**Six-axis palletizing robot arm, with gripper**

**Who needs it and why**
- Packing halls that stack heavy cartons by hand and also move empty pallets. Lids may be open or badly taped.

**Handling**
- Payload 155 kg at the tool flange, gripper included; reach 2.85 m to the wrist centre
- Goods up to 50 kg: cartons 320 to 360 mm wide, and empty pallets of 1,200 × 1,000 mm
- Set cartons down from 150 mm to 1.8 m above the floor, with the tool's axis 2.3 m from the robot's
- Swing at least 300° in total, to serve lines on both sides
- The three big axes reach at least 100°/s in short moves

**Safety**
- No dropped load if power or air fails
- A trapped person can be freed with the drives off

**Site**
- Concrete floor, drilled for anchors; fixed parts within 1.2 × 1.2 m, supply plugs apart
- At most 2,000 kg installed
- 400 V three-phase, 8 kW; air at 6 bar
- Dusty, washed-down hall, 5 to 40 °C; motors, gears and electrical boxes to IP67
- The control cabinet stands apart and is a separate project

**Must fit**
- Tool flange to ISO 9409-1-160, so that customers can fit tools of their own

**Business**
- 100 a year
- Middle of the market: price matters, but a stopped line costs the customer more
- We have our own machining, welding and assembly. Foundries, forges, sheet-metal and gear shops, moulders, printers, spring makers, and suppliers of drives and pneumatics are all within reach.

---

**What full reach asks of the shoulder**

The payload hangs below the wrist, 2.53 m from the shoulder: 155 × 9.81 × 2.53 = 3.8 kN m. The links add about 6.7 kN m on estimated masses, so the shoulder must hold about 10.5 kN m. At 100°/s that is 18 kW of lifting power, against a supply of 8 kW.

**How high the shoulder stands**

With the flange down, the gripper's tines lie 429 mm below it and the wrist centre 200 mm above. For the brief's put-down heights the wrist works between 0.78 and 2.43 m, so the shoulder belongs near 1.6 m. The cast base and turret bring it to 780 mm. Bolted straight to the floor, the arm would reach only 2.24 m out at the top layer, and the brief wants 2.3 m. An 800 mm riser puts the shoulder at 1.58 m. It is a welded frame of four 150 mm box legs between two plates; the 1,000 mm floor plate takes eight M20 anchors.

**Carrying the arm's own weight**

A shoulder drive alone would need a 61 N m motor (10,500 / 203 / 0.85) and a reducer half as large again. A counterweight for half the moment, 0.6 m behind the axis, would weigh nearly 900 kg and break the mass limit. I choose a spring balancer between two horns of the turret. Its rod pulls on an ear behind the lower arm's hub.

Four nested springs give 80 N/mm together. With the arm upright they are 135 mm compressed and pull 11 kN. At 85° forward they are 379 mm compressed: 30 kN on a 0.218 m lever gives 6.6 kN m. Adjacent springs are wound in opposite hands, so that their coils can't lock together. The worst load left for the drive is about 5.3 kN m.

**Links: iron up to the elbow, aluminium in the forearm**

Base, turret, lower arm, arm housing and the short tilting housing at the wrist are ductile iron. Forearm tube, extender and wrist housing are aluminium A356, because iron of the same walls would weigh 2.6 times as much and the elbow already holds about 4.3 of its 4.9 kN m. The lower arm is a hollow casting with 10 mm walls, on one side of the joints only. A fork round both joints would block the motors, which lie on the axes. One-sided, the arm bolts to each reducer from inside an open recess, which also takes the cables.

**Six drives from three motor sizes**

Waist, shoulder and elbow share a 35 N m servomotor with a cycloidal reducer each. At 85% efficiency the shoulder gives 35 × 203 × 0.85 = 6.0 kN m. Waist and elbow are limited by their reducers to 4.9 kN m. At 110°/s the shoulder motor turns fastest of the three, at 3,720 of its 4,000 rpm.

The waist motor stands off the axis and drives through a 24/96 spur pair, which leaves the reducer's middle free for cables. The roll axis does the same with 20/56 teeth and gives 1.0 kN m. The main bearings carry the tilt: an estimated 21 of 25 kN m at the waist and 5.9 of 6.5 at the roll.

**A wrist that stays narrow**

A pitch motor on its own axis would stick out 230 mm beside the stack. I lay it across the housing, 300 mm behind the axis, and bridge the gap with a 20-tooth pinion, a 72-tooth idler and a 76-tooth wheel under one cover. With the 35:1 reducer the axis gives 1.2 kN m. That holds 155 kg level with its centre up to 0.8 m from the pitch axis, less the hand's own weight. The flange motor sits inside the tilting housing. The tool flange has the standard 160 mm circle and 100 mm recess.

**Stops**

A 45 mm pin on the base meets a lug on the turret just past ±170°. It is tough rather than hard, and bends about 30° to absorb the 5.7 kJ of the loaded arm at full speed. Shoulder and elbow have sunk polyurethane buffers with iron lands behind them.

**Gripping cartons with weak lids**

Suction on the lid fails when the tape does, so the gripper clamps the sides. A 63 mm cylinder pulls with 1,750 N at 6 bar. The 59 kg that the 96 kg gripper leaves for goods needs a friction of 579 / 3,500 = 0.17 at rest, and tines reach under the carton as well. Cross ribs take the grip from the fixed jaw back to the slides.

Four swinging hooks lift pallets. They stand 1,014 mm apart, for the 1,000 mm side. Each pair's share of 59 kg, 289 N at most 70 mm from the shaft, asks 20 of the actuator's 90 N m.

**Cables and hose**

Fifteen lines rise through a 93 mm guard tube in the waist. Four end at the turret's motors, and eleven run on inside the lower arm. Eight of these enter the arm housing by its roof, clear of the lower arm's sweep; the other three serve the gripper. Slit rubber clamps and clips hold them beside the joints. The gripper's lines run in a 52 mm hose, whose rear end rides on a sprung slider with 470 mm of stroke. Half a turn of the roll uses 350 mm of that, so the cell's program must keep the wrist's moves within the reserve.

**Making a hundred a year**

The hollow links are sand castings: a pattern pays at this volume, and a metal die for pieces of this size doesn't. They need machining stock and even walls; only the seats are milled or turned. Most flat pieces are laser- or plasma-cut, pins and flanges turned, and gears hobbed from 16MnCr5 and case-hardened. Motors, reducers, bearings, seals, valves and slides are bought.

**Assembly and service**

The riser is welded first and its top milled afterwards, so that distortion doesn't reach the base. Then the links go on upward: waist reducer, turret, shoulder drive, lower arm, arm housing. The balancer is closed in a press and hung between the horns; its ear pin slides in by hand. The wrist is built on a bench and bolted on; then its cables are joined and the cover over them is closed. Each motor is held by four screws, though those of pitch and flange come out together with their mounts. Each gear chamber has plugs for its oil, and gauge-pin holes set each axis's zero.

**Check against the brief**

- Payload 155 kg: not shown yet. With the flange facing down, on estimated link masses, the shoulder runs at 88% of its rating at rest, and the roll bearings at 91%. That is too close for a guess: the links must be weighed and both loads worked out again, and if either falls short, the shoulder needs a stronger motor or the roll a larger reducer. A full cycle is to be tested.
- Reach: met, with 2.8505 m. The straight arm would reach 2.855 m, but the shoulder's limit of 85° leaves 320 + 1,125 × sin 85° + √(1,395.5² + 200²) = 2,850.5 mm. That is why the arm extender is 253 mm long: with 250 mm the reach would be 2.5 mm short.
- Put-down heights at 2.3 m: met, with 2.53 m at the lowest layer and 2.71 m at the highest.
- Swing: met, 340°.
- Speed: 110°/s by the motors' top speeds; to be tested with full load, since rated torque holds only to 1,500 rpm, which is 44°/s at the shoulder.
- Goods: met for weight, with 59 kg, and for width, with cartons of 285 to 400 mm. The grip in an emergency stop and the hooks' way under the pallet are to be tested.
- Power or air failure: the shoulder's brake holds 70 × 203 = 14 kN m, even without the balancer. Two-coil valves and non-return inlets keep the grip. To be tested.
- Freeing a person: six brake buttons work only together with an enable button, and need the 24 V supply. No robot may ship until the control cabinet has a 24 V battery of 7 Ah that feeds them when the mains fail. The six brakes draw 5 A together, so half an hour takes 2.5 Ah; the rest is for cold and age. The elbow has no balancer and drops once its brake lifts, and the shoulder can sink too, under the up to 5.3 kN m that its balancer leaves, so an engraved steel plate, glued to the connector box beside the buttons, tells rescuers to prop or sling the arm first. To be tested.
- Floor space: met. The plate is 1.0 m square, and the sockets reach 577 mm from the centre.
- Floor anchors: not shown. An emergency stop puts an estimated 37 kN m on the waist; the pull that this gives the eight M20 anchors has to be worked out and checked against the buyer's concrete before any robot is installed.
- Mass: to be weighed. The estimate is 1,695 kg, but the drives and iron castings could bring it close to the limit.
- Supply of 8 kW: exceeded in fast lifts, where the shoulder alone can ask 5.3 × 1.75 / 0.85 = 10.9 kW at 100°/s. The cabinet has to limit its draw from the mains to 8 kW and take the rest of such peaks from capacitors; their size and the mean draw are to be tested on a full cycle.
- IP67: to be tested on motors, gear chambers, connector box and the gripper's valve terminal. Lower arm, balancer and gripper are open to the air.
- 5 to 40 °C: to be tested. The acetal hose bush loses its 0.08 mm press fit near 9 °C, and then only its flange and bead hold it.
- Tool flange: met, with eleven M12 threads and a 12 mm dowel hole on the 160 mm circle, and the 100 mm recess.
- Price: not costed. The cost of a robot at 100 a year must be worked out before the design is frozen.

Two more weak spots remain. The iron stops of shoulder and elbow hold the drives' peak torque, but aren't sized for a crash at full speed, which could break them and throw the load. Before release they must be sized for that energy, as the waist's pin is, without taking from the shoulder's 85°. And only software keeps the gripper off the wrist and riser. That stays open: the cabinet needs safety-rated limits on the axes' positions, or the arm needs hard stops for the gripper.

The model still has the iron stops not sized for a crash, and it lacks the cabinet's battery, draw limit and capacitors, and any safeguard but software between the gripper and the wrist or riser.

design.py (build123d, millimetres) builds the pieces and their assembly, and ends with product, the parts list, where each made piece names the folder of its shop programs. Its other words: bodies: what moves as one, the first standing still; joins: how the copies of a body hold; joints: a tree, each at 0 in the pose drawn; stops: copies that meet at the end of a range; loops: pins that close a linkage; couples: gears, screws, belts and cables; springs: their two ends; cables: drawn only; order: each copy with the way it comes from, and how far; show: about six seconds of the product at work; stands: false if it is held, hung or bolted down; mounted: what a wall, door or bench holds; yearly: how many are made in a year; spec: the ratings, loads, sizes and flows of such a product; drives: what moves each axis; tools: tool points with their payload; tolerances: datums, sizes and fits that matter, by piece. Part 1 of 6:

FILE: design.py
"""Six-axis palletizing robot, 155 kg at 2.85 m, on its riser, with hose package and carton and pallet gripper."""
import math
from collections import defaultdict, namedtuple
from contextlib import contextmanager

from build123d import *


# ---------------------------------------------------------------- outlines
# An outline is a list of circles (u, v, r), anticlockwise, that a taut band touches; r < 0 is a hollow corner.


def polar(r, angle):
    return r * math.cos(math.radians(angle)), r * math.sin(math.radians(angle))


def disc(d, centre=(0, 0)):
    return [(*centre, d / 2)]


def oblong(w, h, r, centre=(0, 0), angle=0):
    c, s = polar(1, angle)
    spots = [(i * (w / 2 - r), j * (h / 2 - r)) for i, j in ((1, -1), (1, 1), (-1, 1), (-1, -1))]
    return [(centre[0] + u * c - v * s, centre[1] + u * s + v * c, r) for u, v in spots]


def inset(circles, by):
    return [(u, v, r - by) for u, v, r in circles]


def rounded(points, r=0):
    """A polygon's outline; a third number gives that corner a radius of its own."""
    if sum(a[0] * b[1] - b[0] * a[1] for a, b in zip(points, [*points[1:], points[0]])) < 0:
        points = points[::-1]
    circles = []
    for before, p, after in zip([points[-1], *points], points, [*points[1:], points[0]]):
        corner, radius = Vector(*p[:2]), p[2] if len(p) > 2 else r
        a, b = (Vector(*before[:2]) - corner).normalized(), (Vector(*after[:2]) - corner).normalized()
        centre = corner + (a + b) * (radius / abs(a.cross(b).Z)) if radius else corner
        circles.append((centre.X, centre.Y, -math.copysign(radius, a.cross(b).Z)))
    return circles


def normals(circles):
    """The outward direction, in degrees, of the straight that follows each circle."""
    return [math.degrees(math.atan2(b[1] - a[1], b[0] - a[0]) - math.acos((a[2] - b[2]) / math.dist(a[:2], b[:2])))
            for a, b in zip(circles, [*circles[1:], circles[0]])]


def outline(circles):
    if len(circles) == 1:
        return Face(Wire.make_circle(circles[0][2], Plane((*circles[0][:2], 0))))
    ways, edges = normals(circles), []
    touch = lambda c, angle: Vector(*c[:2]) + Vector(*polar(c[2], angle))
    for k, c in enumerate(circles):
        if c[2]:
            sweep = (ways[k] - ways[k - 1]) % 360 - 360 * (c[2] < 0)
            edges.append(Edge.make_three_point_arc(*(touch(c, ways[k - 1] + sweep * f) for f in (0, 0.5, 1))))
        edges.append(Edge.make_line(touch(c, ways[k]), touch(circles[(k + 1) % len(circles)], ways[k])))
    return Face(Wire(edges))


def ring(count, d, phase=0, centre=(0, 0)):
    return [(centre[0] + u, centre[1] + v) for u, v in (polar(d / 2, phase + 360 * k / count) for k in range(count))]


def grid(us, vs):
    return [(u, v) for u in us for v in vs]


# Machined features lie along an axis; across it, (u, v) is (y, z), (x, z) or (x, y).
# Seat: a face or bore cut from mouth to floor; width leaves its middle standing; fit is "bore" or "spigot".
Seat = namedtuple("Seat", "axis shape mouth floor width fit", defaults=(None, None))
# Undercut: cut sideways by a disc cutter on its neck, which goes down at entry and takes so much stock off the wall.
Undercut = namedtuple("Undercut", "axis shape mouth floor cutter neck stock entry", defaults=[(0, 0)])
# Bevel: the edge along an outline, broken at 45 degrees from mouth to floor; round a window the metal lies outside the outline.
Bevel = namedtuple("Bevel", "axis shape mouth floor window", defaults=[False])
# Holes: kind is "drill", "tap", "ream" or "spot" (a spot face); slanted ones are given in a frame of their own; sunk ones have their mouth's edge broken.
Holes = namedtuple("Holes", "axis points mouth end d kind through pitch frame sunk", defaults=("drill", False, None, Location(), False))

# ---------------------------------------------------------------- sizes
STOCK, DATUM, LEAD_IN, PILOT_PLAY, RUN_PLAY, SLIP, PRESS, SPIGOT = 3, 1, 0.8, 0.1, 0.05, 0.02, 0.04, 5
# A pilot in line with a motor or bearing is close (H7/h7); both seats are finished in one clamping, or, in the turret, with the first on a fixture's plug
REDUCER_PLAY, LINE_STOCK = 0.03, 0.2
EDGE_BREAK, PLATE_BEVEL, SPOT_DEPTH = 0.5, 3, 1  # on cut edges, on plasma-cut ones, and under screw heads on castings
SPOT_FACE = {6: 11.5, 10: 22}
PITCH = {4: 0.7, 5: 0.8, 6: 1, 8: 1.25, 10: 1.5, 12: 1.75, 16: 2, 20: 2.5, 24: 3}
CLEAR = {4: 4.5, 5: 5.5, 6: 6.6, 8: 9, 10: 11, 12: 13.5, 16: 17.5, 20: 22}
CAP_HEAD = {4: (7, 3), 5: (8.5, 4), 6: (10, 5), 8: (13, 6), 10: (16, 8), 12: (18, 10), 16: (24, 14), 20: (30, 17)}  # ISO 4762
DRILL_POINT = 0.3  # of the diameter, at 118 degrees
WASHER = {4: (4.3, 9, 0.8), 5: (5.3, 10, 1), 6: (6.4, 12, 1.6), 8: (8.4, 16, 1.6), 10: (10.5, 20, 2), 12: (13, 24, 2.5)}  # ISO 7089, 300 HV
P_CLIPS = {8: (10, 1.2, 4, 0.75), 15: (12, 1.4, 5, 1.6), 22: (12, 1.4, 5, 2.05)}  # width, band, screw, grams
GAUGE_D, WRIST_GAUGE_D = 10, 6  # a pin through a reamed hole in both links sets each axis's zero
EYE_BOLT = {12: 23, 16: 29, 20: 32}  # thread depth for DIN 580 lifting eyes

# Axes
RISER_H = 800
SHOULDER = (320, 780)
LOWER_ARM, ELBOW_OFFSET, FOREARM, HAND = 1125, 200, 1395.5, 200
POSE = {"waist": -55, "shoulder": 26, "elbow": 30, "roll": 0, "pitch": 34, "flange": -18}
RANGE = {"waist": (-170, 170), "shoulder": (-65, 85), "elbow": (-180, 70), "roll": (-300, 300), "pitch": (-130, 130), "flange": (-360, 360)}
# These are the bare arm's ranges; the cell's program keeps the gripper off wrist and riser, and the wrist within the hose's reserve
SPEED = {"waist": 110, "shoulder": 110, "elbow": 110, "roll": 190, "pitch": 150, "flange": 210}

# Servomotors: z = 0 is the flange's face, the shaft points to +z
# Their rated torque holds to 1500 rpm on the large and medium ones; short moves take OVERLOAD times their rated power
Plug = namedtuple("Plug", "name sold_as thread pitch socket d length grams")
POWER_PLUG = Plug("Large motor plug", "keyed servo power plug M40, 630 V 70 A", 40, 1.5, 20, 46, 100, 320)
WRIST_PLUG = Plug("Motor plug", "keyed servo power plug M17, 630 V 20 A", 17, 1, 11, 22, 55, 55)
SIGNAL_PLUG = Plug("Signal plug", "keyed shielded plug M12, 8 pins, 60 V 2 A", 12, 1, 10, 15, 45, 25)
Motor = namedtuple("Motor", "name kw torque square flange pilot seal circle screw shaft reach tip stator brake encoder kg plug")
LARGE = Motor("Large", 5.5, 35, 180, 20, 114.3, 118, 200, 12, 32, 70, 12, 215, 50, 45, 27, POWER_PLUG)
MEDIUM = Motor("Medium", 1.8, 11.5, 130, 12, 110, 114, 145, 8, 22, 55, 8, 152, 40, 38, 10.5, WRIST_PLUG)
SMALL = Motor("Small", 1.5, 6.4, 100, 10, 80, 84, 115, 8, 19, 35, 0, 112, 22, 31, 5.2, WRIST_PLUG)
KEY = {19: (6, 2.5), 22: (6, 2.5), 25: (8, 3), 32: (10, 3)}  # DIN 6885: width, height above the shaft
SHAFT_SHOULDER, MOTOR_PILOT, OVERLOAD, EFFICIENCY = 8, 4, 2.5, 0.85

# Gaskets, and the O-rings under the motors, as cut and as squeezed
GASKET, SQUEEZED = 1.5, 1.2

# Cycloidal reducers: z = 0 is the back of the case's flange, the output faces +z
# tilt: the main bearings' lasting rating in kN m, and half their momentary one; the waist sees 21 at work and 37 in a stop, the roll 5.9 and 10
Reducer = namedtuple("Reducer", "name rated tilt ratio d pilot bore flange front rear case_screw case_holes out_screw out_holes dowel shaft hollow kg")
CLUSTER_ANGLE = 68
WAIST_CLUSTERS = [p for d in (300, 356) for side in (-7, 7) for p in ring(3, d, CLUSTER_ANGLE + side)]
R1 = Reducer("Waist", 4900, 25, 42, 500, 430, 390, 40, 85, 55, 16, ring(16, 466, 11.25), 16, WAIST_CLUSTERS, 10, 140, 104, 125)
R2 = Reducer("Shoulder", 7000, 15, 203, 395, 335, 280, 40, 100, 70, 12, ring(20, 365, 9), 16, ring(12, 230, 15), 10, 56, 0, 102)
R3 = Reducer("Elbow", 4900, 11, 185, 325, 272, 228, 40, 80, 57, 12, ring(16, 298, 11.25), 16, ring(12, 180, 15), 10, 56, 0, 57)
R4 = Reducer("Roll", 1470, 6.5, 37, 280, 240, 196, 20, 55, 35, 10, ring(12, 260, 15), 10, ring(12, 132, 15), 6, 84, 52, 29)
R5 = Reducer("Pitch", 1225, 3.4, 35, 221, 182, 150, 20, 62, 14, 10, ring(12, 202, 15), 12, ring(12, 90, 15), 6, 30, 0, 14)
R6 = Reducer("Flange", 600, 2, 105, 183, 150, 124, 16, 45, 24, 8, ring(8, 167, 22.5), 10, ring(10, 68, 18), 6, 32, 0, 9)
CASE_SETBACK, SEAL_W, SEAL_H, CORD, CORD_GROOVE, CORD_AT = 8, 8, 10, 3, 2.4, 8  # the lip seals are the reducer maker's own sizes
TUBE_SEALS = {"Waist": (100, 120, 12), "Roll": (48, 62, 8)}  # DIN 3760, on the cable guard tubes
CLOCK_PLAY = 0.5  # round a dowel far from its pilot, so that both go in together

# Spur gears
# Their bores are ground, their flanks stay as hobbed and hardened
MODULE, BACKLASH = 2.5, 0.15
TEETH = {"waist pinion": 24, "waist wheel": 96, "wrist pinion": 20, "roll wheel": 56, "pitch idler": 72, "pitch wheel": 76}
WAIST_FACE, WRIST_FACE, WHEEL_RECESS = 25, 20, 3
WAIST_CENTRES, ROLL_CENTRES, PINION_CENTRES, IDLER_CENTRES = (MODULE * (TEETH[a] + TEETH[b]) / 2 for a, b in (
    ("waist pinion", "waist wheel"), ("wrist pinion", "roll wheel"), ("wrist pinion", "pitch idler"), ("pitch idler", "pitch wheel")))
END_WASHER = {8: (9, 28, 3), 12: (13.5, 44, 4)}  # ISO 7094

# Riser
FLOOR_PLATE, FLOOR_T, RISER_TOP, RISER_TOP_T, LEG, LEG_WALL, LEG_AT = 1000, 20, 840, 30, 150, 8, 335
BRACE_W, BRACE_H, BRACE_WALL = 80, 120, 5
SKIM = 2  # the base's seat is milled into the top after welding
LEG_L, BRACE_L = RISER_H - FLOOR_T - RISER_TOP_T + SKIM, 2 * LEG_AT - LEG
ANCHORS = [p for p in grid((-455, 0, 455), (-455, 0, 455)) if any(p)]
FLOOR_FIXINGS, TOP_FIXINGS = grid(*[(-LEG_AT, LEG_AT)] * 2), ring(4, 520, 45)  # hold the plates on the router; legs and base cover them

# Base and connector box
BASE_R, NECK_R, NECK_TOP, WAIST_SEAT, FOOT_T, FOOT_HOLE = 352, 285, 226, 150, 50, 28
FOOT_DOWEL_ANGLE, FOOT_DOWEL_DEPTH = 45, 24
FOOT_BOLTS, FOOT_DOWELS, FOOT_DOWEL_D, FOOT_D = ring(4, 800, 37.5) + ring(4, 800, 52.5), ring(2, 800, FOOT_DOWEL_ANGLE), 20, 910
FOOT_SLOT_END = 2  # one dowel stands in a reamed hole, the other in a slot that points at it and has so much room at each end
SUMP_FLOOR, SUMP_UNDER, SUMP_SEAL, DRAIN_AT, DRAIN_Z = 88, 78, 91, (150, 0), 72  # floor of the waist's oil bath
BOX_FRONT, BOX_REAR, BOX_W, BOX_H, BOX_Z, PANEL_T = -362, -538, 552, 176, 108, 4
BOX_BOLTS, BOX_WALL_X = grid((-155, 155), (59, 125)), BOX_FRONT - 4
# A split entry frame on the base's milled face seals each line into the box; it has the cut-out and screws of a size 24 industrial connector
BOX_WAY, ENTRY_FRAME, ENTRY_WAY, ENTRY_SCREWS, GROMMET = (-50, 68), (147, 58, 17), (112, 36), grid((-65, 65), (-16, 16)), (21.5, 20)
ENTRY_WINDOW, GROMMET_SQUEEZE = oblong(5 * GROMMET[0], 2 * GROMMET[1], 1), 2
SERVICE_PANEL, PLUG_PANEL = (100, 332), (-168, 196)  # middle, width
PANEL_PITCH, PANEL_END_LAND, PANEL_END_SCREW = 80, 18, 8  # screws on all four sides keep the gasket pressed
POWER_AT, SIGNAL_AT, AIR_AT = (-126, 124), (-210, 140), [(-195, 70), (-230, 70)]
BASE_EARTH_AT, BOX_EARTH_AT = (-112, 114), (-220, 105)
POWER_SOCKET, SIGNAL_SOCKET = (70, 82), (40, 52)  # shell, flange
BUTTON_PAD, BUTTON_Y = oblong(114, 120, 17, (-470, 104)), BOX_W / 2 + 1  # on the box's far end
BUTTONS = [(x, z) for z in (138, 108) for x in (-500, -470, -440)] + [(-470, 70)]  # brakes 1 to 6, and enable
BOARD_W, BOARD_H, BOARD_T, BOARD_AT, BOARD_X = 200, 110, 1.6, (135, 108), BOX_FRONT - 44
BOARD_CORNER, BOARD_HOLES, BOARD_INLET, BOARD_OUTLETS = 3, grid((-93, 0, 93), (-48, 48)), (-90, 0), grid(range(-75, 76, 30), [38])
BOARD_KEYS = [(x, -42) for x, _ in BOARD_OUTLETS] + [(-60, -42)]  # sockets of the buttons
CELL_AT, CELL_HOLES = (55.5, 17.2), [(-23.2, 6), (23.2, -6)]  # holder of an AA lithium cell
# The waist's stop pin is tough, and bends 30 degrees to take the 5.7 kJ of the loaded arm at full speed
WAIST_STOP, STOP_SEAT, STOP_D, STOP_DEPTH, STOP_H, WAIST_GAUGE = (-320, 0), 210, 45, 80, 80, (0, 320)

# Stops of shoulder and elbow: (place, way that it faces); a sunk buffer gives, then iron meets iron and holds the drive's peak with the load
BUFFER_D, BUFFER_SUNK, BUFFER_GIVE, LAND_W = 40, 15, 10, 66
SHOULDER_STOPS, SHOULDER_BUFFER_Y = [(polar(241, -68), -150), (polar(241, -48), 42)], -131  # tap and gauge reach the first in line, through the turret's bowl
ELBOW_STOPS, ELBOW_BUFFER_Y = [((-125, -207), 180), ((190, -150), 30)], -186

# Turret
HUB_TOP, HUB_D, HUB_FLANGE, HUB_ANGLE, GUARD_D = 327, 516, 25, 120, TUBE_SEALS["Waist"][0] + 1  # the hub is a piece of its own
HUB_BOLTS = [polar(238, a) for a in range(45, 316, 27)]
HUB_DOWEL, STAND_BOLTS = [polar(238, 193.5)], [polar(r, a - HUB_ANGLE) for r, a in ((106, -34), (90, 6), (112, 44))]
TURRET_R, TURRET_BORE, TURRET_RIM, DECK_TOP = 282, 267, 232, 343
STAND_NEAR, STAND_FAR, STAND_WALL, STAND_FLOOR, STAND_D, SKIRT_Y, SHOULDER_SEAT, MOTOR_WELL, WELL_D = -86, 110, 13, 376, 470, -104, -35, 70, 248
HORN_T, HORN_GAP, HORN_R = 36, 196, 72
SHOULDER_GAUGE, ELBOW_GAUGE = polar(219, 218.5), (-188, 0)
HARNESS_POST, HARNESS_Y, POST_T = (95, 477), -218, 12
WELL_PLUGS = [(0, 105), (0, -105)]

# Balancer: x runs from the trunnions to the ear
TRUNNION, BALANCER_Y, EAR = (-349, 638), -185, (-220, -45)
CAN_R, CAN_BORE, CAN_REAR, CAN_FLOOR, CAN_NOSE, CAN_FLANGE_R, CAN_BOSS, CAN_PILOT, LID_T = 180, 166, -125, 349, 392, 193, 194, 338, 26
LID_BOLTS, CAN_BOSS_R = ring(8, 364, 22.5), 52
ROD_D, ROD_UNDER, ROD_L, EYE_R, EYE_W, EYE_SHANK = 50, 0.06, 488, 48, 50, 62  # the rod is ground undersize, and is f7 with its chrome
# Sealed spherical roller bearings, which take 1.5 degrees of skew; the inner rings are tight on ground seats, the outer ones slide
EAR_BEARING, TRUNNION_BEARING, PIN_D, TRUNNION_D, TRUNNION_Y, END_PLAY = (35, 72, 28), (30, 62, 25), 50, 64, CAN_BOSS + 1, 0.4
EAR_R, EAR_NEAR, EAR_FAR, EAR_INNER, PISTON_T, PISTON_HUB = 56, -260, -138, BALANCER_Y + EYE_W / 2 + 1, 20, 25
EAR_PIN_D = 30  # through the spacer and the fork's inner cheek
PIN_SCREWS, TRUNNION_SCREWS, GUIDE_SCREWS = ring(3, 65), ring(4, 83, 45), ring(4, 92, 45)
GUIDE_SEAT, GUIDE_COLLAR, GUIDE_FOOT, ROD_GUIDE_L, ROD_BUSH, WIPER = 76, (104, 6, 14), 330, 150, (ROD_D, 55, 40), (ROD_D, 60, 7)
CAN_PADS, CAN_PAD_X, CAN_PAD_R = (-43, 43), 235, 186  # lifting pads, in degrees from the top
# Wire, outside, active coils and hand; they are greased, and ridges on both seats centre them
SPRINGS = {"outer": (24, 324, 4.5, "right"), "middle": (21, 260, 5.75, "left"), "inner": (17, 202, 7.75, "right"), "core": (13, 152, 11, "left")}
SPRING_FREE, RIDGE_W, RIDGE_H = 600, 5, 10  # together 80 N/mm and 11 to 30 kN, at up to half the wire's tensile strength

# Lower arm: z, rear flank, rear and front edge of the flat outer face, front flank
ARM_ROWS = [(0, -160, -130, 135, 190), (125, -150, -120, 170, 222), (250, -103, -5, 166, 227), (375, -82, 12, 157, 213),
            (500, -90, 4, 148, 202), (625, -98, -7, 139, 194), (750, -105, -20, 130, 186), (875, -112, -40, 121, 179),
            (1000, -124, -80, 112, 174), (1125, -150, -115, 105, 165)]
ARM_FACE, ARM_CREASE, ARM_BACK, ARM_WALL, ARM_FLOOR, HUB_FACE = -326, -252, -156, 10, 30, -330
SHOULDER_RECESS, ELBOW_RECESS, COVER_POST, COVER_T = 296, 246, 22, 4
ARM_PADS, HAND_HOLES = [(10, 872), (96, 886)], [(42, 285), (55, 825)]  # the hand holes are in the back wall
ARM_EYE, ARM_TOP = (0, -222), LOWER_ARM + 174
ARM_WAYS, ARM_BOSS = [(62, -268), (28, -268)], (-96, 965, -304)
ARM_CLIPS = [((42, 260), ARM_FACE + 5, 12), ((55, 850), ARM_FACE - 6, 25)]  # screws of the harness clips: place, seat, length

# Arm housing: sections are (y, z)
ELBOW_SEAT, ROLL_SEAT, ROLL_MOTOR_SEAT, ROLL_MOTOR_ANGLE, HOUSING_REAR, HOUSING_NOSE, HOUSING_WALL = -75, 222, 115, 25, -155, 264, 11
ROLL_AXIS = (0, ELBOW_OFFSET)
ROLL_MOTOR_AT = ring(1, 2 * ROLL_CENTRES, ROLL_MOTOR_ANGLE, ROLL_AXIS)[0]
HOUSING = [(-80, 130, 60), (140, 130, 60), (125, 278, 75), (-55, 240, 85)]
HOOD = [(-86, 152, 60), (150, 152, 60), (135, 293, 75), (-56, 275, 90)]
HOOD_H, HOOD_FLANGE = 108, 14
HOOD_SCREWS = [ring(1, 2 * r - 20, 225 + 90 * k + a, (u, v))[0] for k, (u, v, r) in enumerate(HOOD) for a in (-32, 32)]
HOOD_WAY, HOOD_WAY_D, ROOF_WAY, ROOF_WAY_D, ROOF_Z = (105, 195), 52, (48, -16), 66, 342  # the harness enters by the roof, out of the lower arm's sweep
NOSE_R, ROLL_GAUGE, GAUGE_EAR = 152, (0, -160), (284, 298)
CARRIER_Y, CARRIER_Z, CARRIER_BOLTS = -104, 326, (-50, 140)
ROLL_GUARD_D = TUBE_SEALS["Roll"][0] + 1

# Forearm: x from the elbow
TUBE_START, WRIST_L, EXTENDER_L = ROLL_SEAT + R4.front, 470, 253
TUBE_END = FOREARM - WRIST_L - EXTENDER_L
TUBE_ROOT, TUBE_R, TUBE_BORE, TUBE_FLANGE_R, TUBE_FLOOR, TUBE_WAY, FLANGE_T, FORE_PILOT, NECK_D = 109, 89, 76, 118, 25, 104, 18, 170, 228
FORE_BOLTS, FORE_DOWEL = ring(12, 204), [polar(102, 75)]
WINDOW_X, WINDOW_Y = 400, -106
TAB_T = 14
WINDOW = [(WINDOW_X - 42, 0, 39), (WINDOW_X + 42, 0, 39)]
WINDOW_SCREWS = [(WINDOW_X + u, 0) for u in (-72, 72)]

# Wrist: x from the wrist centre
CHEEK = [(0, 0, 130), (-312, 0, 104)]
CHEEK_RIM, FORK, CABLE_FLOOR, CABLE_SIDE, GEAR_FLOOR, GEAR_SIDE, THROAT = 16, 104, -126, -140, 122, 181, -220
PITCH_MOTOR_AT, IDLER_AT = (-PINION_CENTRES - IDLER_CENTRES, 0), (-IDLER_CENTRES, 0)
CHEEK_SCREWS = ([polar(122, a) for a in (-57, -19, 19, 57)] + [ring(1, 192, a, CHEEK[1][:2])[0] for a in (137, 180, 223)]
                + [(-10 - 62 * k, s * (121.5 - 5.2 * k)) for k in range(6) for s in (1, -1)])
MOTOR_PLATE, MOTOR_PLATE_T = [(-312, 0, 85), (-140, -72, 20), (-140, 72, 20)], 15
PLATE_SCREWS, PLATE_DOWELS, WRIST_PLUGS = grid([-379], (-34, 34)) + grid((-300, -145), (-77, 77)), [(-215, 77), (-200, -77)], grid([-102], (-88, 88))
SUPPORT_BEARING, IDLER_BEARING = (150, 190, 20), (20, 47, 20.6)  # 61830 and 3204
SUPPORT_Y, SUPPORT_WAY, SUPPORT_SCREWS, STUD_SEAT = -105, 112, ring(6, 131), 24
TILT_R, TILT_SIDE, TILT_NOSE, TILT_PILOT, TILT_FLOOR, MOUNT_R, MOUNT_L = 100, 100, 97, 140, 16, 96, 44
PITCH_GAUGE, FORK_BOSS, R6_CLOCK, MOUNT_PORT = (122, 0), 99, 45, 19
# The pitch motor is plugged on the bench, through the open neck; its short leads end in couplings that lie under the cable side's cover
COUPLINGS_AT = [(-228, -26), (-228, 38)]
PITCH_OUT = GEAR_FLOOR + R5.flange - R5.front
TOOL_T = 22
FLANGE_SEAT = HAND - TOOL_T - R6.front
TOOL_D, TOOL_PILOT, TOOL_RECESS, TOOL_HOLES = 200, 100, 12, ring(12, 160)  # ISO 9409-1-160-11-M12

# Hose package: the hose's rear end rides on a slider, which a spring round the hose draws back
# The stroke, with the loop at the wrist, is the reserve for roll, pitch and flange together; half a turn of the roll takes 350 of it
HOSE_D, HOSE_Z, CARRIER, CARRIER_WALL, CARRIER_X, RAIL_X, RAIL_W, RAIL_T = 52, 468, 80, 4, (-92, 180), (-155, 550), 50, 15
SLIDER_AT, HOLDER_T, GUIDE_X, GUIDE_T, GUIDE_ANGLE = -125, 12, 842, 10, 135
# The hose leaves the rail through a trumpet, on whose flank its corrugations slide at up to 70 degrees
TRUMPET_THROAT, TRUMPET_SPIGOT, TRUMPET_NECK, TRUMPET_MOUTH, TRUMPET_L, TRUMPET_FLARE, TRUMPET_SCREWS = 28, 34, 50, 65, 55, 50, ring(3, 84, 90)
HOSE_STROKE, SLIDER_T, SLIDER_L, SLIDER_W, SLIDER_PLAY, PACKING_W, PACKING_T = 470, 25, 80, 88, 0.3, 30, 8  # the slider is long, so that it doesn't cock
HOSE_FITTING, HOSE_SPRING, HOSE_SPRING_FREE = (70, 36), (4, 66, 24, "right"), 760  # 60 to 275 N; the taut hose inside keeps it straight
GUIDE_REACH, GUIDE_R, GUIDE_DOWEL, GUIDE_BORE = 74, 126, 20, 84
HARNESS_D, CLIP_FOOT, HARNESS_CLIP_X = 35, 11, 222
BUNG_T, BUNG_OVER, SLIT, SPREAD = 20, 3, 0.7, 1.45  # cables part by SPREAD where they pass a rubber clamp

# Gripper: z = 0 is the tool flange's face
ADAPTER_T, DECK_L, DECK_W, DECK_T, BEAM_L, BEAM_H, BEAM_T = 25, 1120, 540, 12, 1124, 80, 20
UNDER = -ADAPTER_T - DECK_T
BEAM_Y, BEAM_SCREWS = (DECK_W - BEAM_T) / 2, (-450, -150, 150, 450)
# A rib on each side of each rail takes the 395 N m of the grip from the fixed jaw to the carriages; the moving jaw passes under its shallow end
RIB_X, RIB_L, RIB_T, RIB_SHALLOW, RIB_SLOPE = (-305, -195, 195, 305), DECK_W - 2 * BEAM_T, 16, 30, (-15, 93)
RIB_SCREWS, BUTT_SCREWS, END_PLATE_T = range(-200, 201, 80), (25, -25), 6
HOOK_X, HOOK_Z, HOOK_T, HOOK_DROP, SHAFT_D = 525, UNDER - BEAM_H / 2, 12, 595, 25
HOOK_Y = DECK_W / 2 + 0.5
HOOK_HUB_R, HOOK_HUB_T, HOOK_HUB_SCREWS = 32, 14, ring(2, 44, 90)
SHAFT_L = 2 * (HOOK_Y + HOOK_T + HOOK_HUB_T)
JAW_L, JAW_T, JAW_TOP, JAW_FOOT, JAW_Y, JAW_STROKE, PAD_T, FACING_T = 940, 10, -77, -345, -218, 180, 5, 12
JAW_SCREWS, TINE_BAR_SCREWS, TINES = (-400, -135, 135, 400), (-350, -150, 150, 350), range(-400, 401, 100)
TINE_D, TINE_BAR, TINE_DROP, TINE_REACH, TINE_BEND = 12, 25, 100, 90, 20  # the jaw clamps cartons from 285 wide, and its tines let go of those to 400
SLIDE_X, SLIDE_L, SLIDE_Y, SLIDE_H, SLIDE_HOLES = 250, 300, -60, 40, range(-120, 121, 60)  # size 25: each carriage takes 137 of its 570 N m
SLIDE_TOP, SLIDE_SEAT = 22, 13
LONG_LEG, SHORT_LEG, ANGLE_T, ANGLE_ROOT, ANGLE_L, CARRIAGE_AT = 108, 68, 22, 10, 85, 64  # one extruded angle for all brackets, at 20 MPa
CARRIAGE_HOLES, BRACKET_HOLES = grid((-17.5, 17.5), (CARRIAGE_AT - 25, CARRIAGE_AT + 25)), grid((-25, 25), (-37, -57))
RAM_BORE, RAM_W, RAM_L, RAM_CAP, RAM_ROD, RAM_OUT, RAM_PULL = 63, 75.5, 49 + JAW_STROKE, 17, 16, 36, 1750  # ISO 21287, with a longer rod
RAM_Z, RAM_HOLES, RAM_PORTS = -69, grid(*[(-28.25, 28.25)] * 2), [(0, -8.2), (0, 8.2 - RAM_L)]
RAM_Y = JAW_Y + JAW_T + RAM_OUT + JAW_STROKE  # the rod is drawn out, the jaw open
ROTARY_Y = 35  # the actuators stand aside for the jaw
ROTARY_W, ROTARY_TORQUE, ROTARY_HOLES, ROTARY_PORTS = 104, 90, grid((-110, 22), (-35, 35)), [(-155, 20), (-55, 20)]
VALVE_AT, VALVE_HOLES, HOSE_END, GRIPPER_CLOCK = (-20, -218), [(-70, 0), (70, 0)], (-215, -145), 75
# Switches report both ends of jaw and hooks, and a light sensor the cartons
VALVE_INPUTS, RAM_SWITCHES, ROTARY_SWITCHES, SWITCH = grid(range(-54, 55, 18), [10]), [(-15, -35), (15, 25 - RAM_L)], grid([-40], (-12, 12)), (28, 10, 6)
CARTON_SENSOR_AT, SENSOR_D, SENSOR_OUT, SENSOR_L, LEAD_D, LEAD_PLUG = (250, 170), 18, 25, 50, 3.5, (9, 36.5, 6.5)
LANE_X, LANE_Y, LANE_GAP = 155, -32, 12  # the cylinder's tubes and leads cross over the jaw's path, clipped to the deck's underside
PIPE = {"G1/4": (13.16, 7, 16, 23), "G1/8": (9.73, 6, 14, 15)}  # push-in fittings: thread, its length, flats, grams
PIPE_PITCH, FITTING_H = {"G1/4": 1.337, "G1/8": 0.907}, 21

# Grease nipples of the balancer's bearings, DIN 71412 A
GREASE_NIPPLE_D = 6  # thread, major diameter
GREASE_NIPPLE_DEEP = 5.5  # length of the thread
GREASE_NIPPLE_AF = 7  # hexagon, across flats
GREASE_NIPPLE_BODY = 3  # height of the hexagon
GREASE_NIPPLE_ANGLE = 0  # the head's lean from the thread's axis
GREASE_NIPPLE_Z = 3  # height at which the head's axis leaves the thread's
GREASE_NIPPLE_OUT = 0  # along the head's axis to its foot
GREASE_NIPPLE_HEAD = 6.5  # diameter of the head's bead, which the coupler grips

# ---------------------------------------------------------------- frames of the links
TURRET = Pos(0, 0, RISER_H)
GROUND = Rot(0, 0, -POSE["waist"])
BASE = TURRET * GROUND
LOWER = TURRET * Pos(SHOULDER[0], 0, SHOULDER[1]) * Rot(0, POSE["shoulder"], 0)
UPPER = LOWER * Pos(0, 0, LOWER_ARM) * Rot(0, POSE["elbow"], 0)
FORE = UPPER * Pos(0, 0, ELBOW_OFFSET)
WRIST = FORE * Pos(FOREARM, 0, 0)
TILT = WRIST * Rot(0, POSE["pitch"], 0)
TOOL = TILT * Pos(HAND, 0, 0) * Rot(0, -90, 0) * Rot(0, 0, -POSE["flange"])
PIVOT = TURRET * Pos(TRUNNION[0], BALANCER_Y, TRUNNION[1])
TO_EAR = (LOWER * Pos(EAR[0], BALANCER_Y, EAR[1])).position - PIVOT.position
BALANCER = PIVOT * Rot(0, -math.degrees(math.atan2(TO_EAR.Z, TO_EAR.X)), 0)
PISTON_X = TO_EAR.length - EYE_SHANK - ROD_L - PISTON_HUB
SPRING_FITTED = CAN_FLOOR - PISTON_X


# ---------------------------------------------------------------- features, for use inside BuildPart
CUT, ASIDE = Mode.SUBTRACT, Mode.PRIVATE


def across(axis, level, centre=(0, 0)):
    plane = {"x": Plane.YZ, "y": Plane.XZ, "z": Plane.XY}[axis].offset(-level if axis == "y" else level)
    return Plane(plane.from_local_coords(tuple(centre)), plane.x_dir, plane.z_dir)


def heading(axis, way=1):
    return Vector(*(math.copysign(1, way) * (axis == name) for name in "xyz"))


def at(axis, level, centre=(0, 0), way=1, turn=0):
    """A place whose z points along the axis, or against it."""
    plane = across(axis, level, centre)
    return Location(Plane(plane.origin, plane.x_dir, heading(axis, way))) * Rot(0, 0, turn)


def pad(axis, circles, start, end, edges=(0, 0), mode=Mode.ADD):
    """Extrudes an outline; edges are the radii round its two ends."""
    solid = extrude(across(axis, start) * outline(circles), abs(end - start), dir=heading(axis, end - start), mode=ASIDE).solid()
    for level, radius in zip((start, end), edges):
        if radius:
            solid = solid.fillet(radius, [e for e in solid.edges() if abs((e @ 0.5).dot(heading(axis)) - level) < 0.01])
    add(solid, mode=mode)
    return solid


def spin(axis, profile, centre=(0, 0), mode=Mode.ADD):
    """Revolves a profile of (radius, level[, corner radius])."""
    plane = across(axis, 0, centre)
    side = Plane(plane.origin, -plane.y_dir, heading(axis).cross(plane.y_dir))
    solid = revolve(side * outline(rounded(profile)), Axis(plane.origin, heading(axis)), mode=ASIDE).solid()
    add(solid, mode=mode)
    return solid


def flow(axis, stations, mode=Mode.ADD):
    """Lofts through (level, outline) stations."""
    solid = loft([across(axis, level) * outline(circles) for level, circles in stations], mode=ASIDE).solid()
    add(solid, mode=mode)
    return solid


def drilled(holes):
    """The drill for these holes, and how deep its full diameter goes."""
    pitch, depth = holes.pitch or PITCH.get(holes.d, 0), abs(holes.end - holes.mouth)
    d, further = {"drill": (holes.d, 0), "spot": (holes.d, 0), "tap": (round(holes.d - pitch + 0.01, 1), 2.5 * pitch), "ream": (holes.d - (0.2 if holes.d < 13 else 0.5), 0)}[holes.kind]
    return d, depth + (0 if holes.through else further)


def machine(features):
    """Cuts seats, bevels and holes, in the order listed."""
    for f in features:
        if isinstance(f, Bevel):
            rim = (across(f.axis, f.mouth) * outline(f.shape)).outer_wire()
            level = edges().filter_by(lambda e: abs((e @ 0.5).dot(heading(f.axis)) - f.mouth) < 0.01)
            chamfer([e for e in level if rim.distance_to(e @ 0.5) < 0.01], abs(f.mouth - f.floor))
            continue
        if isinstance(f, Undercut):
            pad(f.axis, f.shape, f.mouth, f.floor, mode=CUT)
            continue
        if isinstance(f, Seat):
            way, (u, v, r) = math.copysign(1, f.mouth - f.floor), f.shape[0]
            inner = r - f.width if f.width else 0
            if f.fit:
                edge, side, flare = (r, inner, LEAD_IN) if f.fit == "bore" else (inner, r, -LEAD_IN)
                spin(f.axis, [(side, f.floor), (edge, f.floor), (edge, f.mouth - way * LEAD_IN), (edge + flare, f.mouth), (side, f.mouth)], (u, v), CUT)
            else:
                face = outline(f.shape) - outline(inset(f.shape, f.width)) if f.width else outline(f.shape)
                extrude(across(f.axis, f.floor) * face, abs(f.mouth - f.floor), dir=heading(f.axis, way), mode=CUT)
            continue
        (d, deep), depth = drilled(f), abs(f.end - f.mouth)
        tail = [(0, depth)] if f.through or f.kind == "spot" else [(d / 2, depth)] * (d < f.d) + [(d / 2, deep)] * (deep > depth) + [(0, deep + DRILL_POINT * d)]
        lip = [(f.d / 2 + EDGE_BREAK, 0), (f.d / 2, EDGE_BREAK)] if f.sunk else [(f.d / 2, 0)]
        tool = spin("z", [(0, 0), *lip, (f.d / 2, depth), *tail], mode=ASIDE)
        add([f.frame * at(f.axis, f.mouth, p, f.end - f.mouth) * tool for p in f.points], mode=CUT)


def face(axis, circles, level, way, width=None):
    """A face that looks along way, cleared of its casting stock."""
    return Seat(axis, circles, level + way * (STOCK + 0.5), level, width)


def bore(axis, d, mouth, floor, centre=(0, 0)):
    return Seat(axis, disc(d, centre), mouth, floor, 22 if d > 80 else None, "bore")


def spigot(axis, d, outside, top, shoulder):
    return Seat(axis, disc(outside), top, shoulder, (outside - d + PILOT_PLAY) / 2, "spigot")


def clearance(axis, points, mouth, end, size):
    return Holes(axis, points, mouth, end, CLEAR[size], through=True)


def spot_faces(axis, points, level, way, size):
    """Seats for screw heads in a cast face that looks along way."""
    return Holes(axis, points, level, level - way * SPOT_DEPTH, SPOT_FACE[size], "spot")


def bevels(circles, thickness, windows=(), size=EDGE_BREAK):
    """Breaks the edges of a plate's outline and windows, on its top and then on its underside."""
    return [Bevel("z", shape, mouth, floor, shape is not circles) for mouth, floor in ((thickness, thickness - size), (0, size)) for shape in (circles, *windows)]


def oil_holes(axis, points, mouth, end):
    return Holes(axis, points, mouth, end, 16, "tap", True, 1.5)  # DIN 906 or 908, M16 x 1.5


def eye_holes(points, level, d):
    return Holes("z", points, level, level - EYE_BOLT[d], d, "tap", sunk=True)


def moved(points, centre=(0, 0), angle=0):
    c, s = polar(1, angle)
    return [(centre[0] + u * c - v * s, centre[1] + u * s + v * c) for u, v in points]


def p_clip_hole(d):
    return [(d / 2 + 8, 0)]


def motor_holes(m, centre=(0, 0), angle=0):
    return ring(4, m.circle, 45 + angle, centre)


def case_dowel(r, centre=(0, 0), angle=0):
    return moved([(-math.hypot(*r.case_holes[0]), 0)], centre, angle)


def out_dowel(r, centre=(0, 0)):
    return ring(1, r.bore - 2 * r.dowel - 4, CLUSTER_ANGLE * (r is R1), centre)


def case_dowel_hole(r, axis, level, way, centre=(0, 0), angle=0):
    return Holes(axis, case_dowel(r, centre, angle), level, level + 12 * way, r.dowel, "ream")


def out_dowel_hole(r, axis, level, way, centre=(0, 0)):
    return Holes(axis, out_dowel(r, centre), level, level + 11 * way, r.dowel + (CLOCK_PLAY if r is R1 else 2 * PILOT_PLAY))


def stop_face(stop, ahead=0, centre=(0, 0), turn=0):
    """The two ends of a stop's face, or of one ahead of it on the link that has turned so far."""
    return moved(moved([(ahead, -LAND_W / 2), (ahead, LAND_W / 2)], *stop), centre, turn)


def buffer_places(stops, centre, y):
    return [Pos(centre[0] + u, y, centre[1] + v) * Rot(0, 90 - facing, 0) * Pos(0, 0, -BUFFER_SUNK) for (u, v), facing in stops]


def buffer_pockets(places, open_to):
    pocket = pad("z", oblong(BUFFER_D + 3, BUFFER_D + 23, BUFFER_D / 2 - 2, (0, 10 * open_to)), 0, BUFFER_SUNK + 1, mode=ASIDE)
    add([place * pocket for place in places], mode=CUT)


def buffer_holes(places):
    return [Holes("z", [(0, 0)], 0, -17, 8, "tap", frame=place) for place in places]


def seal_recess(m):
    return m.seal + 2 * GASKET + 0.2


def motor_seat(m, axis, level, floor, centre=(0, 0), width=22):
    """The recess for a motor's O-ring, and the bore for its pilot."""
    mouth = level + math.copysign(SQUEEZED, floor - level)
    return [Seat(axis, disc(seal_recess(m), centre), level, mouth, 30), Seat(axis, disc(m.pilot, centre), mouth, floor, width, "bore")]


def finished(casting, features):
    with BuildPart() as piece:
        add(casting)
        machine(features)
    return piece.part


def turned(profile, features=()):
    with BuildPart() as piece:
        spin("z", profile)
        machine(features)
    return piece.part


def plate(circles, thickness, windows=(), features=()):
    with BuildPart() as piece:
        pad("z", circles, 0, thickness)
        for window in windows:
            pad("z", window, 0, thickness, mode=CUT)
        machine(features)
    return piece.part


def sleeve(bore_d, d, length):
    return turned([(bore_d / 2, 0), (d / 2, 0), (d / 2, length), (bore_d / 2, length)])


# ---------------------------------------------------------------- riser
FLOOR_PLATE_FLAT = (oblong(FLOOR_PLATE, FLOOR_PLATE, 40), FLOOR_T, [oblong(480, 480, 40)])
FLOOR_PLATE_CUTS = [clearance("z", ANCHORS, FLOOR_T, 0, 20), clearance("z", FLOOR_FIXINGS, FLOOR_T, 0, 6), *bevels(*FLOOR_PLATE_FLAT, PLATE_BEVEL),
                    *[Bevel("z", disc(CLEAR[20], p), mouth, floor, True) for mouth, floor in ((FLOOR_T, FLOOR_T - EDGE_BREAK), (0, EDGE_BREAK)) for p in ANCHORS]]
RISER_TOP_FLAT = (oblong(RISER_TOP, RISER_TOP, 30), RISER_TOP_T, [disc(400)])
RISER_TOP_CUTS = [clearance("z", TOP_FIXINGS, RISER_TOP_T, 0, 6), *bevels(*RISER_TOP_FLAT, PLATE_BEVEL)]
RISER_SEAT_CUTS = [Seat("z", disc(FOOT_D), RISER_TOP_T, RISER_TOP_T - SKIM, 145), Holes("z", FOOT_BOLTS, RISER_TOP_T - SKIM, 0, 24, "tap", True),
                   Holes("z", FOOT_DOWELS, RISER_TOP_T - SKIM, 0, FOOT_DOWEL_D, "ream", True)]


def make_floor_plate():
    return plate(*FLOOR_PLATE_FLAT, FLOOR_PLATE_CUTS)


def make_riser_top():
    return plate(*RISER_TOP_FLAT, RISER_TOP_CUTS + RISER_SEAT_CUTS)


def box_tube(w, h, wall, length, features=()):
    return plate(oblong(w, h, 2 * wall), length, [inset(oblong(w, h, 2 * wall), wall)], features)


def make_riser_leg():
    return box_tube(LEG, LEG, LEG_WALL, LEG_L, LEG_CUTS)


def make_riser_brace():
    return box_tube(BRACE_W, BRACE_H, BRACE_WALL, BRACE_L, BRACE_CUTS)


# Vents for welding
LEG_CUTS = [Holes("x", [(0, 60)], -LEG / 2, LEG_WALL - LEG / 2, 6, through=True)]
BRACE_CUTS = [Holes("y", [(0, BRACE_L / 2)], -BRACE_H / 2, BRACE_WALL - BRACE_H / 2, 6, through=True)]


# ---------------------------------------------------------------- base
def base_casting():
    with BuildPart() as base:
        spin("z", [(0, -STOCK), (BASE_R, -STOCK), (BASE_R - 4, 118, 25), (NECK_R + 4, 160, 30), (NECK_R, NECK_TOP, 6), (0, NECK_TOP)])
        for angle in range(45, 360, 90):
            foot = rounded(moved([(270, -150), (440, -88), (440, 88), (270, 150)], angle=angle), 38)
            pad("z", foot, -STOCK, FOOT_T + STOCK, (0, 8))
            for side in (-17, 17):  # a rib on each side of the foot
                rib = pad("y", rounded([(300, 20), (412, 20), (408, FOOT_T + 2), (340, 132), (300, 150)], 6), -9, 9, (4, 4), ASIDE)
                add(Rot(0, 0, angle + side) * rib)
        pad("x", oblong(350, 130, 20, (0, 85)), -270, BOX_FRONT - STOCK)  # snout for the connector box
        rib = pad("y", rounded([(276, 145), (336, 116), (346, 122), (276, 192)], 3), -7, 7, (2.5, 2.5), ASIDE)
        add([Rot(0, 0, angle + side) * rib for angle in (-90, 0, 90) for side in (-16.5, -5.5, 5.5, 16.5)])  # short ribs on the cone
        pad("z", oblong(104, 130, 26, (WAIST_STOP[0] + 10, 0)), 112, STOP_SEAT, (0, 8))  # block of the waist stop
        pad("z", [(*WAIST_GAUGE, 14), (0, NECK_R - 6, 9)], 140, NECK_TOP - 8, (0, 3))
        seat, wall = R1.pilot / 2 - STOCK, R1.pilot / 2 + 3
        spin("z", [(0, -9), (318, -9), (318, 14, 5), (335, 22, 5), (333, 108, 12), (290, 134, 8), (258, 134, 5), (252, 108, 6),
                   (wall + 12, 104, 6), (wall + 10, SUMP_UNDER, 16), (0, SUMP_UNDER)], mode=CUT)
        pad("z", disc(76, WAIST_STOP), 112, 140, (8, 0))
        pad("z", disc(STOP_D - 2 * STOCK, WAIST_STOP), STOP_SEAT, STOP_SEAT - STOP_DEPTH + STOCK, mode=CUT)
        spin("z", [(0, SUMP_FLOOR), (wall, SUMP_FLOOR, 6), (wall, 126, 3), (seat, 130), (seat, WAIST_SEAT + STOCK),
                   (270, WAIST_SEAT + STOCK, 6), (270, 240), (0, 240)], mode=CUT)
        pad("z", disc(140), DRAIN_Z, SUMP_SEAL, (4, 2))  # hub of the sump's seal
        pad("z", disc(GUARD_D - 3), 0, WAIST_SEAT, mode=CUT)
        pad("z", disc(34, DRAIN_AT), DRAIN_Z - STOCK, SUMP_UNDER + 1)
        for p in ring(4, 890, 45):  # notches for prying and clamping
            pad("z", disc(50, p), -9, 14, (0, 3), CUT)
        pad("x", oblong(*ENTRY_WAY, 4, BOX_WAY), -285, BOX_FRONT - 9, mode=CUT)
    return base.part


FOOT_SLOT = Seat("z", [(*p, (FOOT_DOWEL_D + RUN_PLAY) / 2) for p in ring(2, 2 * FOOT_SLOT_END, FOOT_DOWEL_ANGLE, FOOT_DOWELS[1])], 0, FOOT_DOWEL_DEPTH)
BASE_CUTS = [
    face("z", disc(FOOT_D), 0, -1, 142),
    face("z", disc(40, DRAIN_AT), DRAIN_Z, -1),
    face("z", disc(R1.d + 6), WAIST_SEAT, 1, 44),
    bore("z", R1.pilot, WAIST_SEAT, 128),
    bore("z", TUBE_SEALS["Waist"][1], SUMP_SEAL, SUMP_SEAL - TUBE_SEALS["Waist"][2]),
    Seat("z", disc(GUARD_D + 3), SUMP_SEAL - TUBE_SEALS["Waist"][2], DRAIN_Z - 1, 22),
    *[face("z", disc(52, p), FOOT_T, 1) for p in FOOT_BOLTS],
    *[Seat("z", disc(FOOT_HOLE, p), FOOT_T, -0.5) for p in FOOT_BOLTS],
    *[Seat("z", oblong(24, 372, 11, (BOX_FRONT - 12, 0)), *levels) for levels in ((151, 99), (19, 100))],  # face of the snout, from above and below
    Holes("z", R1.case_holes, WAIST_SEAT, WAIST_SEAT - 29, R1.case_screw, "tap"),
    Holes("x", BOX_BOLTS, BOX_FRONT, BOX_FRONT + 22, 10, "tap"),
    Holes("x", moved(ENTRY_SCREWS, BOX_WAY), BOX_FRONT, BOX_FRONT + 10, 5, "tap"),
    Holes("x", [BASE_EARTH_AT], BOX_FRONT, BOX_FRONT + 12, 6, "tap"),
    bore("z", STOP_D, STOP_SEAT, STOP_SEAT - STOP_DEPTH, WAIST_STOP),
    case_dowel_hole(R1, "z", WAIST_SEAT, -1),
    oil_holes("z", [DRAIN_AT], DRAIN_Z, SUMP_FLOOR),
    Holes("z", FOOT_DOWELS[:1], 0, FOOT_DOWEL_DEPTH, FOOT_DOWEL_D, "ream"),
    FOOT_SLOT,
    Holes("z", [WAIST_GAUGE], NECK_TOP - 8, NECK_TOP - 28, GAUGE_D, "ream")]


def make_base():
    return finished(base_casting(), BASE_CUTS)


PANEL_WAYS = [oblong(w - 2 * PANEL_END_LAND, BOX_H - 50, 12, (middle, BOX_Z)) for middle, w in (SERVICE_PANEL, PLUG_PANEL)]
BOX_SHELL, BOX_BOSSES = oblong(BOX_W, BOX_H, 26, (0, BOX_Z)), [BOX_EARTH_AT, *moved(BOARD_HOLES, BOARD_AT)]


def connector_box_casting():
    with BuildPart() as box:
        pad("x", BOX_SHELL, BOX_WALL_X, BOX_REAR - STOCK, (10, 0))
        pad("x", oblong(350, 126, 20, (0, 87)), BOX_FRONT - 6, BOX_FRONT + STOCK)
        pad("z", oblong(170, BOX_W + 14, 14, (BOX_REAR + 86, 0)), BOX_Z + BOX_H / 2 - 16, BOX_Z + BOX_H / 2 + 4, (4, 8))  # roof with a drip edge
        pad("y", BUTTON_PAD, BUTTON_Y - 5, BUTTON_Y + 5, (0, 2))  # its rim guards the buttons
        pad("x", inset(BOX_SHELL, 7), BOX_FRONT - 12, BOX_REAR + 14, (5, 5), CUT)
        for p in BOX_BOSSES:
            spin("x", [(0, BOX_FRONT - 11), (8, BOX_FRONT - 11), (6.5, BOARD_X - STOCK), (0, BOARD_X - STOCK)], p)
        for way in PANEL_WAYS:
            pad("x", way, BOX_REAR + 20, BOX_REAR - 9, mode=CUT)
        pad("x", oblong(ENTRY_FRAME[0] + 8, 92, 6, (BOX_WAY[0], 81)), BOX_FRONT + 9, BOX_FRONT - 20, mode=CUT)  # round the entry frame and the base's earth screw
        for p in BOX_BOLTS:
            pad("x", disc(28, p), BOX_FRONT - 11, BOX_FRONT - 12 - STOCK)
    return box.part


def panel_screws(panel):
    """A row along the top, a row along the bottom, and one screw at each end."""
    middle, w = panel
    row = w - 44
    spans = math.ceil(row / PANEL_PITCH)
    return grid([middle + row * (k / spans - 0.5) for k in range(spans + 1)], (BOX_Z - 72, BOX_Z + 72)) + ring(2, w - 2 * PANEL_END_SCREW, 0, (middle, BOX_Z))


def socket_screws(socket, centre=(0, 0)):
    return moved(grid(*[(6 - socket[1] / 2, socket[1] / 2 - 6)] * 2), centre)


PANEL_SCREWS = panel_screws(PLUG_PANEL) + panel_screws(SERVICE_PANEL)

CONNECTOR_BOX_CUTS = [
    face("x", oblong(360, 136, 25, (0, 87)), BOX_FRONT, 1),
    face("x", oblong(BOX_W + 6, BOX_H + 6, 29, (0, BOX_Z)), BOX_REAR, -1),
    *[Bevel("x", shape, BOX_REAR, BOX_REAR + EDGE_BREAK, shape in PANEL_WAYS) for shape in (BOX_SHELL, *PANEL_WAYS)],
    Holes("x", BOX_BOLTS, BOX_FRONT - 12 - STOCK, BOX_FRONT - 12, 22, "spot"),
    clearance("x", BOX_BOLTS, BOX_FRONT, BOX_FRONT - 12, 10),
    *[face("x", disc(22, p), BOARD_X, -1) for p in BOX_BOSSES],
    Seat("y", inset(BUTTON_PAD, 6), BUTTON_Y + 5, BUTTON_Y),
    Bevel("y", inset(BUTTON_PAD, 6), BUTTON_Y + 5, BUTTON_Y + 5 - EDGE_BREAK, True),
    Holes("x", BOX_BOSSES[1:], BOARD_X, BOARD_X + 8, 4, "tap"),
    Holes("x", BOX_BOSSES[:1], BOARD_X, BOARD_X + 12, 6, "tap"),
    Holes("y", BUTTONS, BUTTON_Y, BUTTON_Y - 8, 16, "tap", True, 1),
    Holes("x", PANEL_SCREWS, BOX_REAR, BOX_REAR + 14, 6, "tap", True)]
PANEL_GASKET_FLAT = (oblong(BOX_W - 20, BOX_H - 12, 16, (0, BOX_Z)), GASKET, PANEL_WAYS + [disc(CLEAR[6], p) for p in PANEL_SCREWS])
RESCUE_PLATE_FLAT, RESCUE_AT = (oblong(32, 112, 3), 1), (-394.5, BOX_Z)  # on the box's far end, beside the buttons' rim
SERVICE_COVER = oblong(SERVICE_PANEL[1], BOX_H - 12, 16, (SERVICE_PANEL[0], BOX_Z))
SERVICE_COVER_FLAT = (SERVICE_COVER, PANEL_T, [disc(7, p) for p in panel_screws(SERVICE_PANEL)], bevels(SERVICE_COVER, PANEL_T))
CONNECTOR_PLATE_FLAT = (oblong(PLUG_PANEL[1], BOX_H - 12, 16, (PLUG_PANEL[0], BOX_Z)), PANEL_T,
                        [disc(POWER_SOCKET[0] - 9, POWER_AT), disc(SIGNAL_SOCKET[0] - 9, SIGNAL_AT), *[disc(7, p) for p in panel_screws(PLUG_PANEL)],
                         *[disc(16.5, p) for p in AIR_AT]],
                        [Holes("z", socket_screws(POWER_SOCKET, POWER_AT) + socket_screws(SIGNAL_SOCKET, SIGNAL_AT), PANEL_T, 0, 4, "tap", True)])


def make_connector_box():
    return finished(connector_box_casting(), CONNECTOR_BOX_CUTS)


def make_service_cover():
    return plate(*SERVICE_COVER_FLAT)


def make_connector_plate():
    return plate(*CONNECTOR_PLATE_FLAT)


def make_panel_gasket():
    return plate(*PANEL_GASKET_FLAT)


def make_rescue_plate():
    return plate(*RESCUE_PLATE_FLAT)


def make_encoder_board():
    return plate(oblong(BOARD_W, BOARD_H, BOARD_CORNER), BOARD_T, [disc(4.3, p) for p in BOARD_HOLES] + [disc(2.6, p) for p in moved(CELL_HOLES, CELL_AT)])


STOP_R = (STOP_D + 1.5 * PRESS) / 2
STOP_PIN = [(0, -STOP_DEPTH), (STOP_R - 1, -STOP_DEPTH), (STOP_R, 2 - STOP_DEPTH), (STOP_R, STOP_H - 2), (STOP_R - 1, STOP_H), (0, STOP_H)]


def make_stop_pin():
    return turned(STOP_PIN)


# ---------------------------------------------------------------- turret
WAIST_OUT = WAIST_SEAT + R1.front
WAIST_GEARS = HUB_TOP - LARGE.reach - 2  # underside of the teeth
HUB_MOTOR, HUB_PLUGS = (WAIST_CENTRES, 0), [polar(150, a) for a in (113, 143)]  # to fill, and to vent and dip past the wheel


def waist_hub_casting():
    with BuildPart() as hub:
        spin("z", [(GUARD_D / 2 - STOCK, HUB_TOP + STOCK), (HUB_D / 2 + STOCK, HUB_TOP + STOCK), (HUB_D / 2 + STOCK, HUB_TOP - HUB_FLANGE - STOCK),
                   (208, HUB_TOP - HUB_FLANGE - STOCK, 8), (205, WAIST_OUT - SPIGOT - STOCK), (131, WAIST_OUT - SPIGOT - STOCK),
                   (131, HUB_TOP - HUB_FLANGE - STOCK, 4), (GUARD_D / 2 - STOCK, HUB_TOP - HUB_FLANGE - STOCK)])
        for angle in (8, 128, 248):  # pockets between the bolt clusters
            pad("z", rounded(moved([(84, -64), (150, -114), (188, -40), (188, 40), (150, 114), (84, 64)], angle=angle), 16), 200, HUB_TOP - 36, (0, 6), CUT)
        pad("z", disc(74, HUB_MOTOR), 200, 340, mode=CUT)  # room for the pinion
        for p in ring(4, HUB_D + 10, 31.5):  # notches for clamping
            pad("z", disc(36, p), HUB_TOP - 16, HUB_TOP + 9, (3, 0), CUT)
    return hub.part


WAIST_HUB_CUTS = [
    face("z", disc(HUB_D + 12), HUB_TOP, 1, 220),
    spigot("z", HUB_D - PILOT_PLAY, HUB_D + 44, HUB_TOP, HUB_TOP - 8),  # eased, so that spigot and dowel both go in
    *motor_seat(LARGE, "z", HUB_TOP, HUB_TOP - SPIGOT, HUB_MOTOR, 26),
    bore("z", GUARD_D, HUB_TOP, HUB_TOP - 29),
    face("z", disc(420), WAIST_OUT - SPIGOT, -1, 84),
    Seat("z", disc(R1.bore), WAIST_OUT - SPIGOT, WAIST_OUT, 70, "bore"),
    face("z", disc(HUB_D - 12), HUB_TOP - HUB_FLANGE, -1, 28),
    clearance("z", R1.out_holes, HUB_TOP, WAIST_OUT, R1.out_screw),
    *[face("z", disc(28, p), HUB_TOP - HUB_FLANGE, -1) for p in STAND_BOLTS],
    out_dowel_hole(R1, "z", WAIST_OUT, 1),
    clearance("z", HUB_BOLTS + STAND_BOLTS, HUB_TOP, HUB_TOP - HUB_FLANGE, 16),
    Holes("z", HUB_DOWEL, HUB_TOP, HUB_TOP - HUB_FLANGE, 10, "ream", True),
    Holes("z", motor_holes(LARGE, HUB_MOTOR), HUB_TOP, HUB_TOP - 28, LARGE.screw, "tap", True),
    oil_holes("z", HUB_PLUGS, HUB_TOP, HUB_TOP - 36)]


def make_waist_hub():
    return finished(waist_hub_casting(), WAIST_HUB_CUTS)


HORN_NEAR, HORN_FAR = BALANCER_Y - HORN_GAP - HORN_T, BALANCER_Y + HORN_GAP + HORN_T
HORN_FOOT = oblong(108, 78, 18, (-216, 52))
FORK_LIFT, HORN_EYES = moved(grid((-20, 20), (-20, 20)), (-292, 540), 10), grid([TRUNNION[0]], (HORN_NEAR + 19, HORN_FAR - 19))
HORN_TOP, DRUM_TOP, POST_X = TRUNNION[1] + HORN_R + 3, SHOULDER[1] + STAND_D / 2 + DATUM, HARNESS_POST[0] - HARNESS_D / 2 - CLIP_FOOT
SHOULDER_BUFFERS = buffer_places(SHOULDER_STOPS, SHOULDER, SHOULDER_BUFFER_Y)
HORN_BOSS = disc(104, TRUNNION)
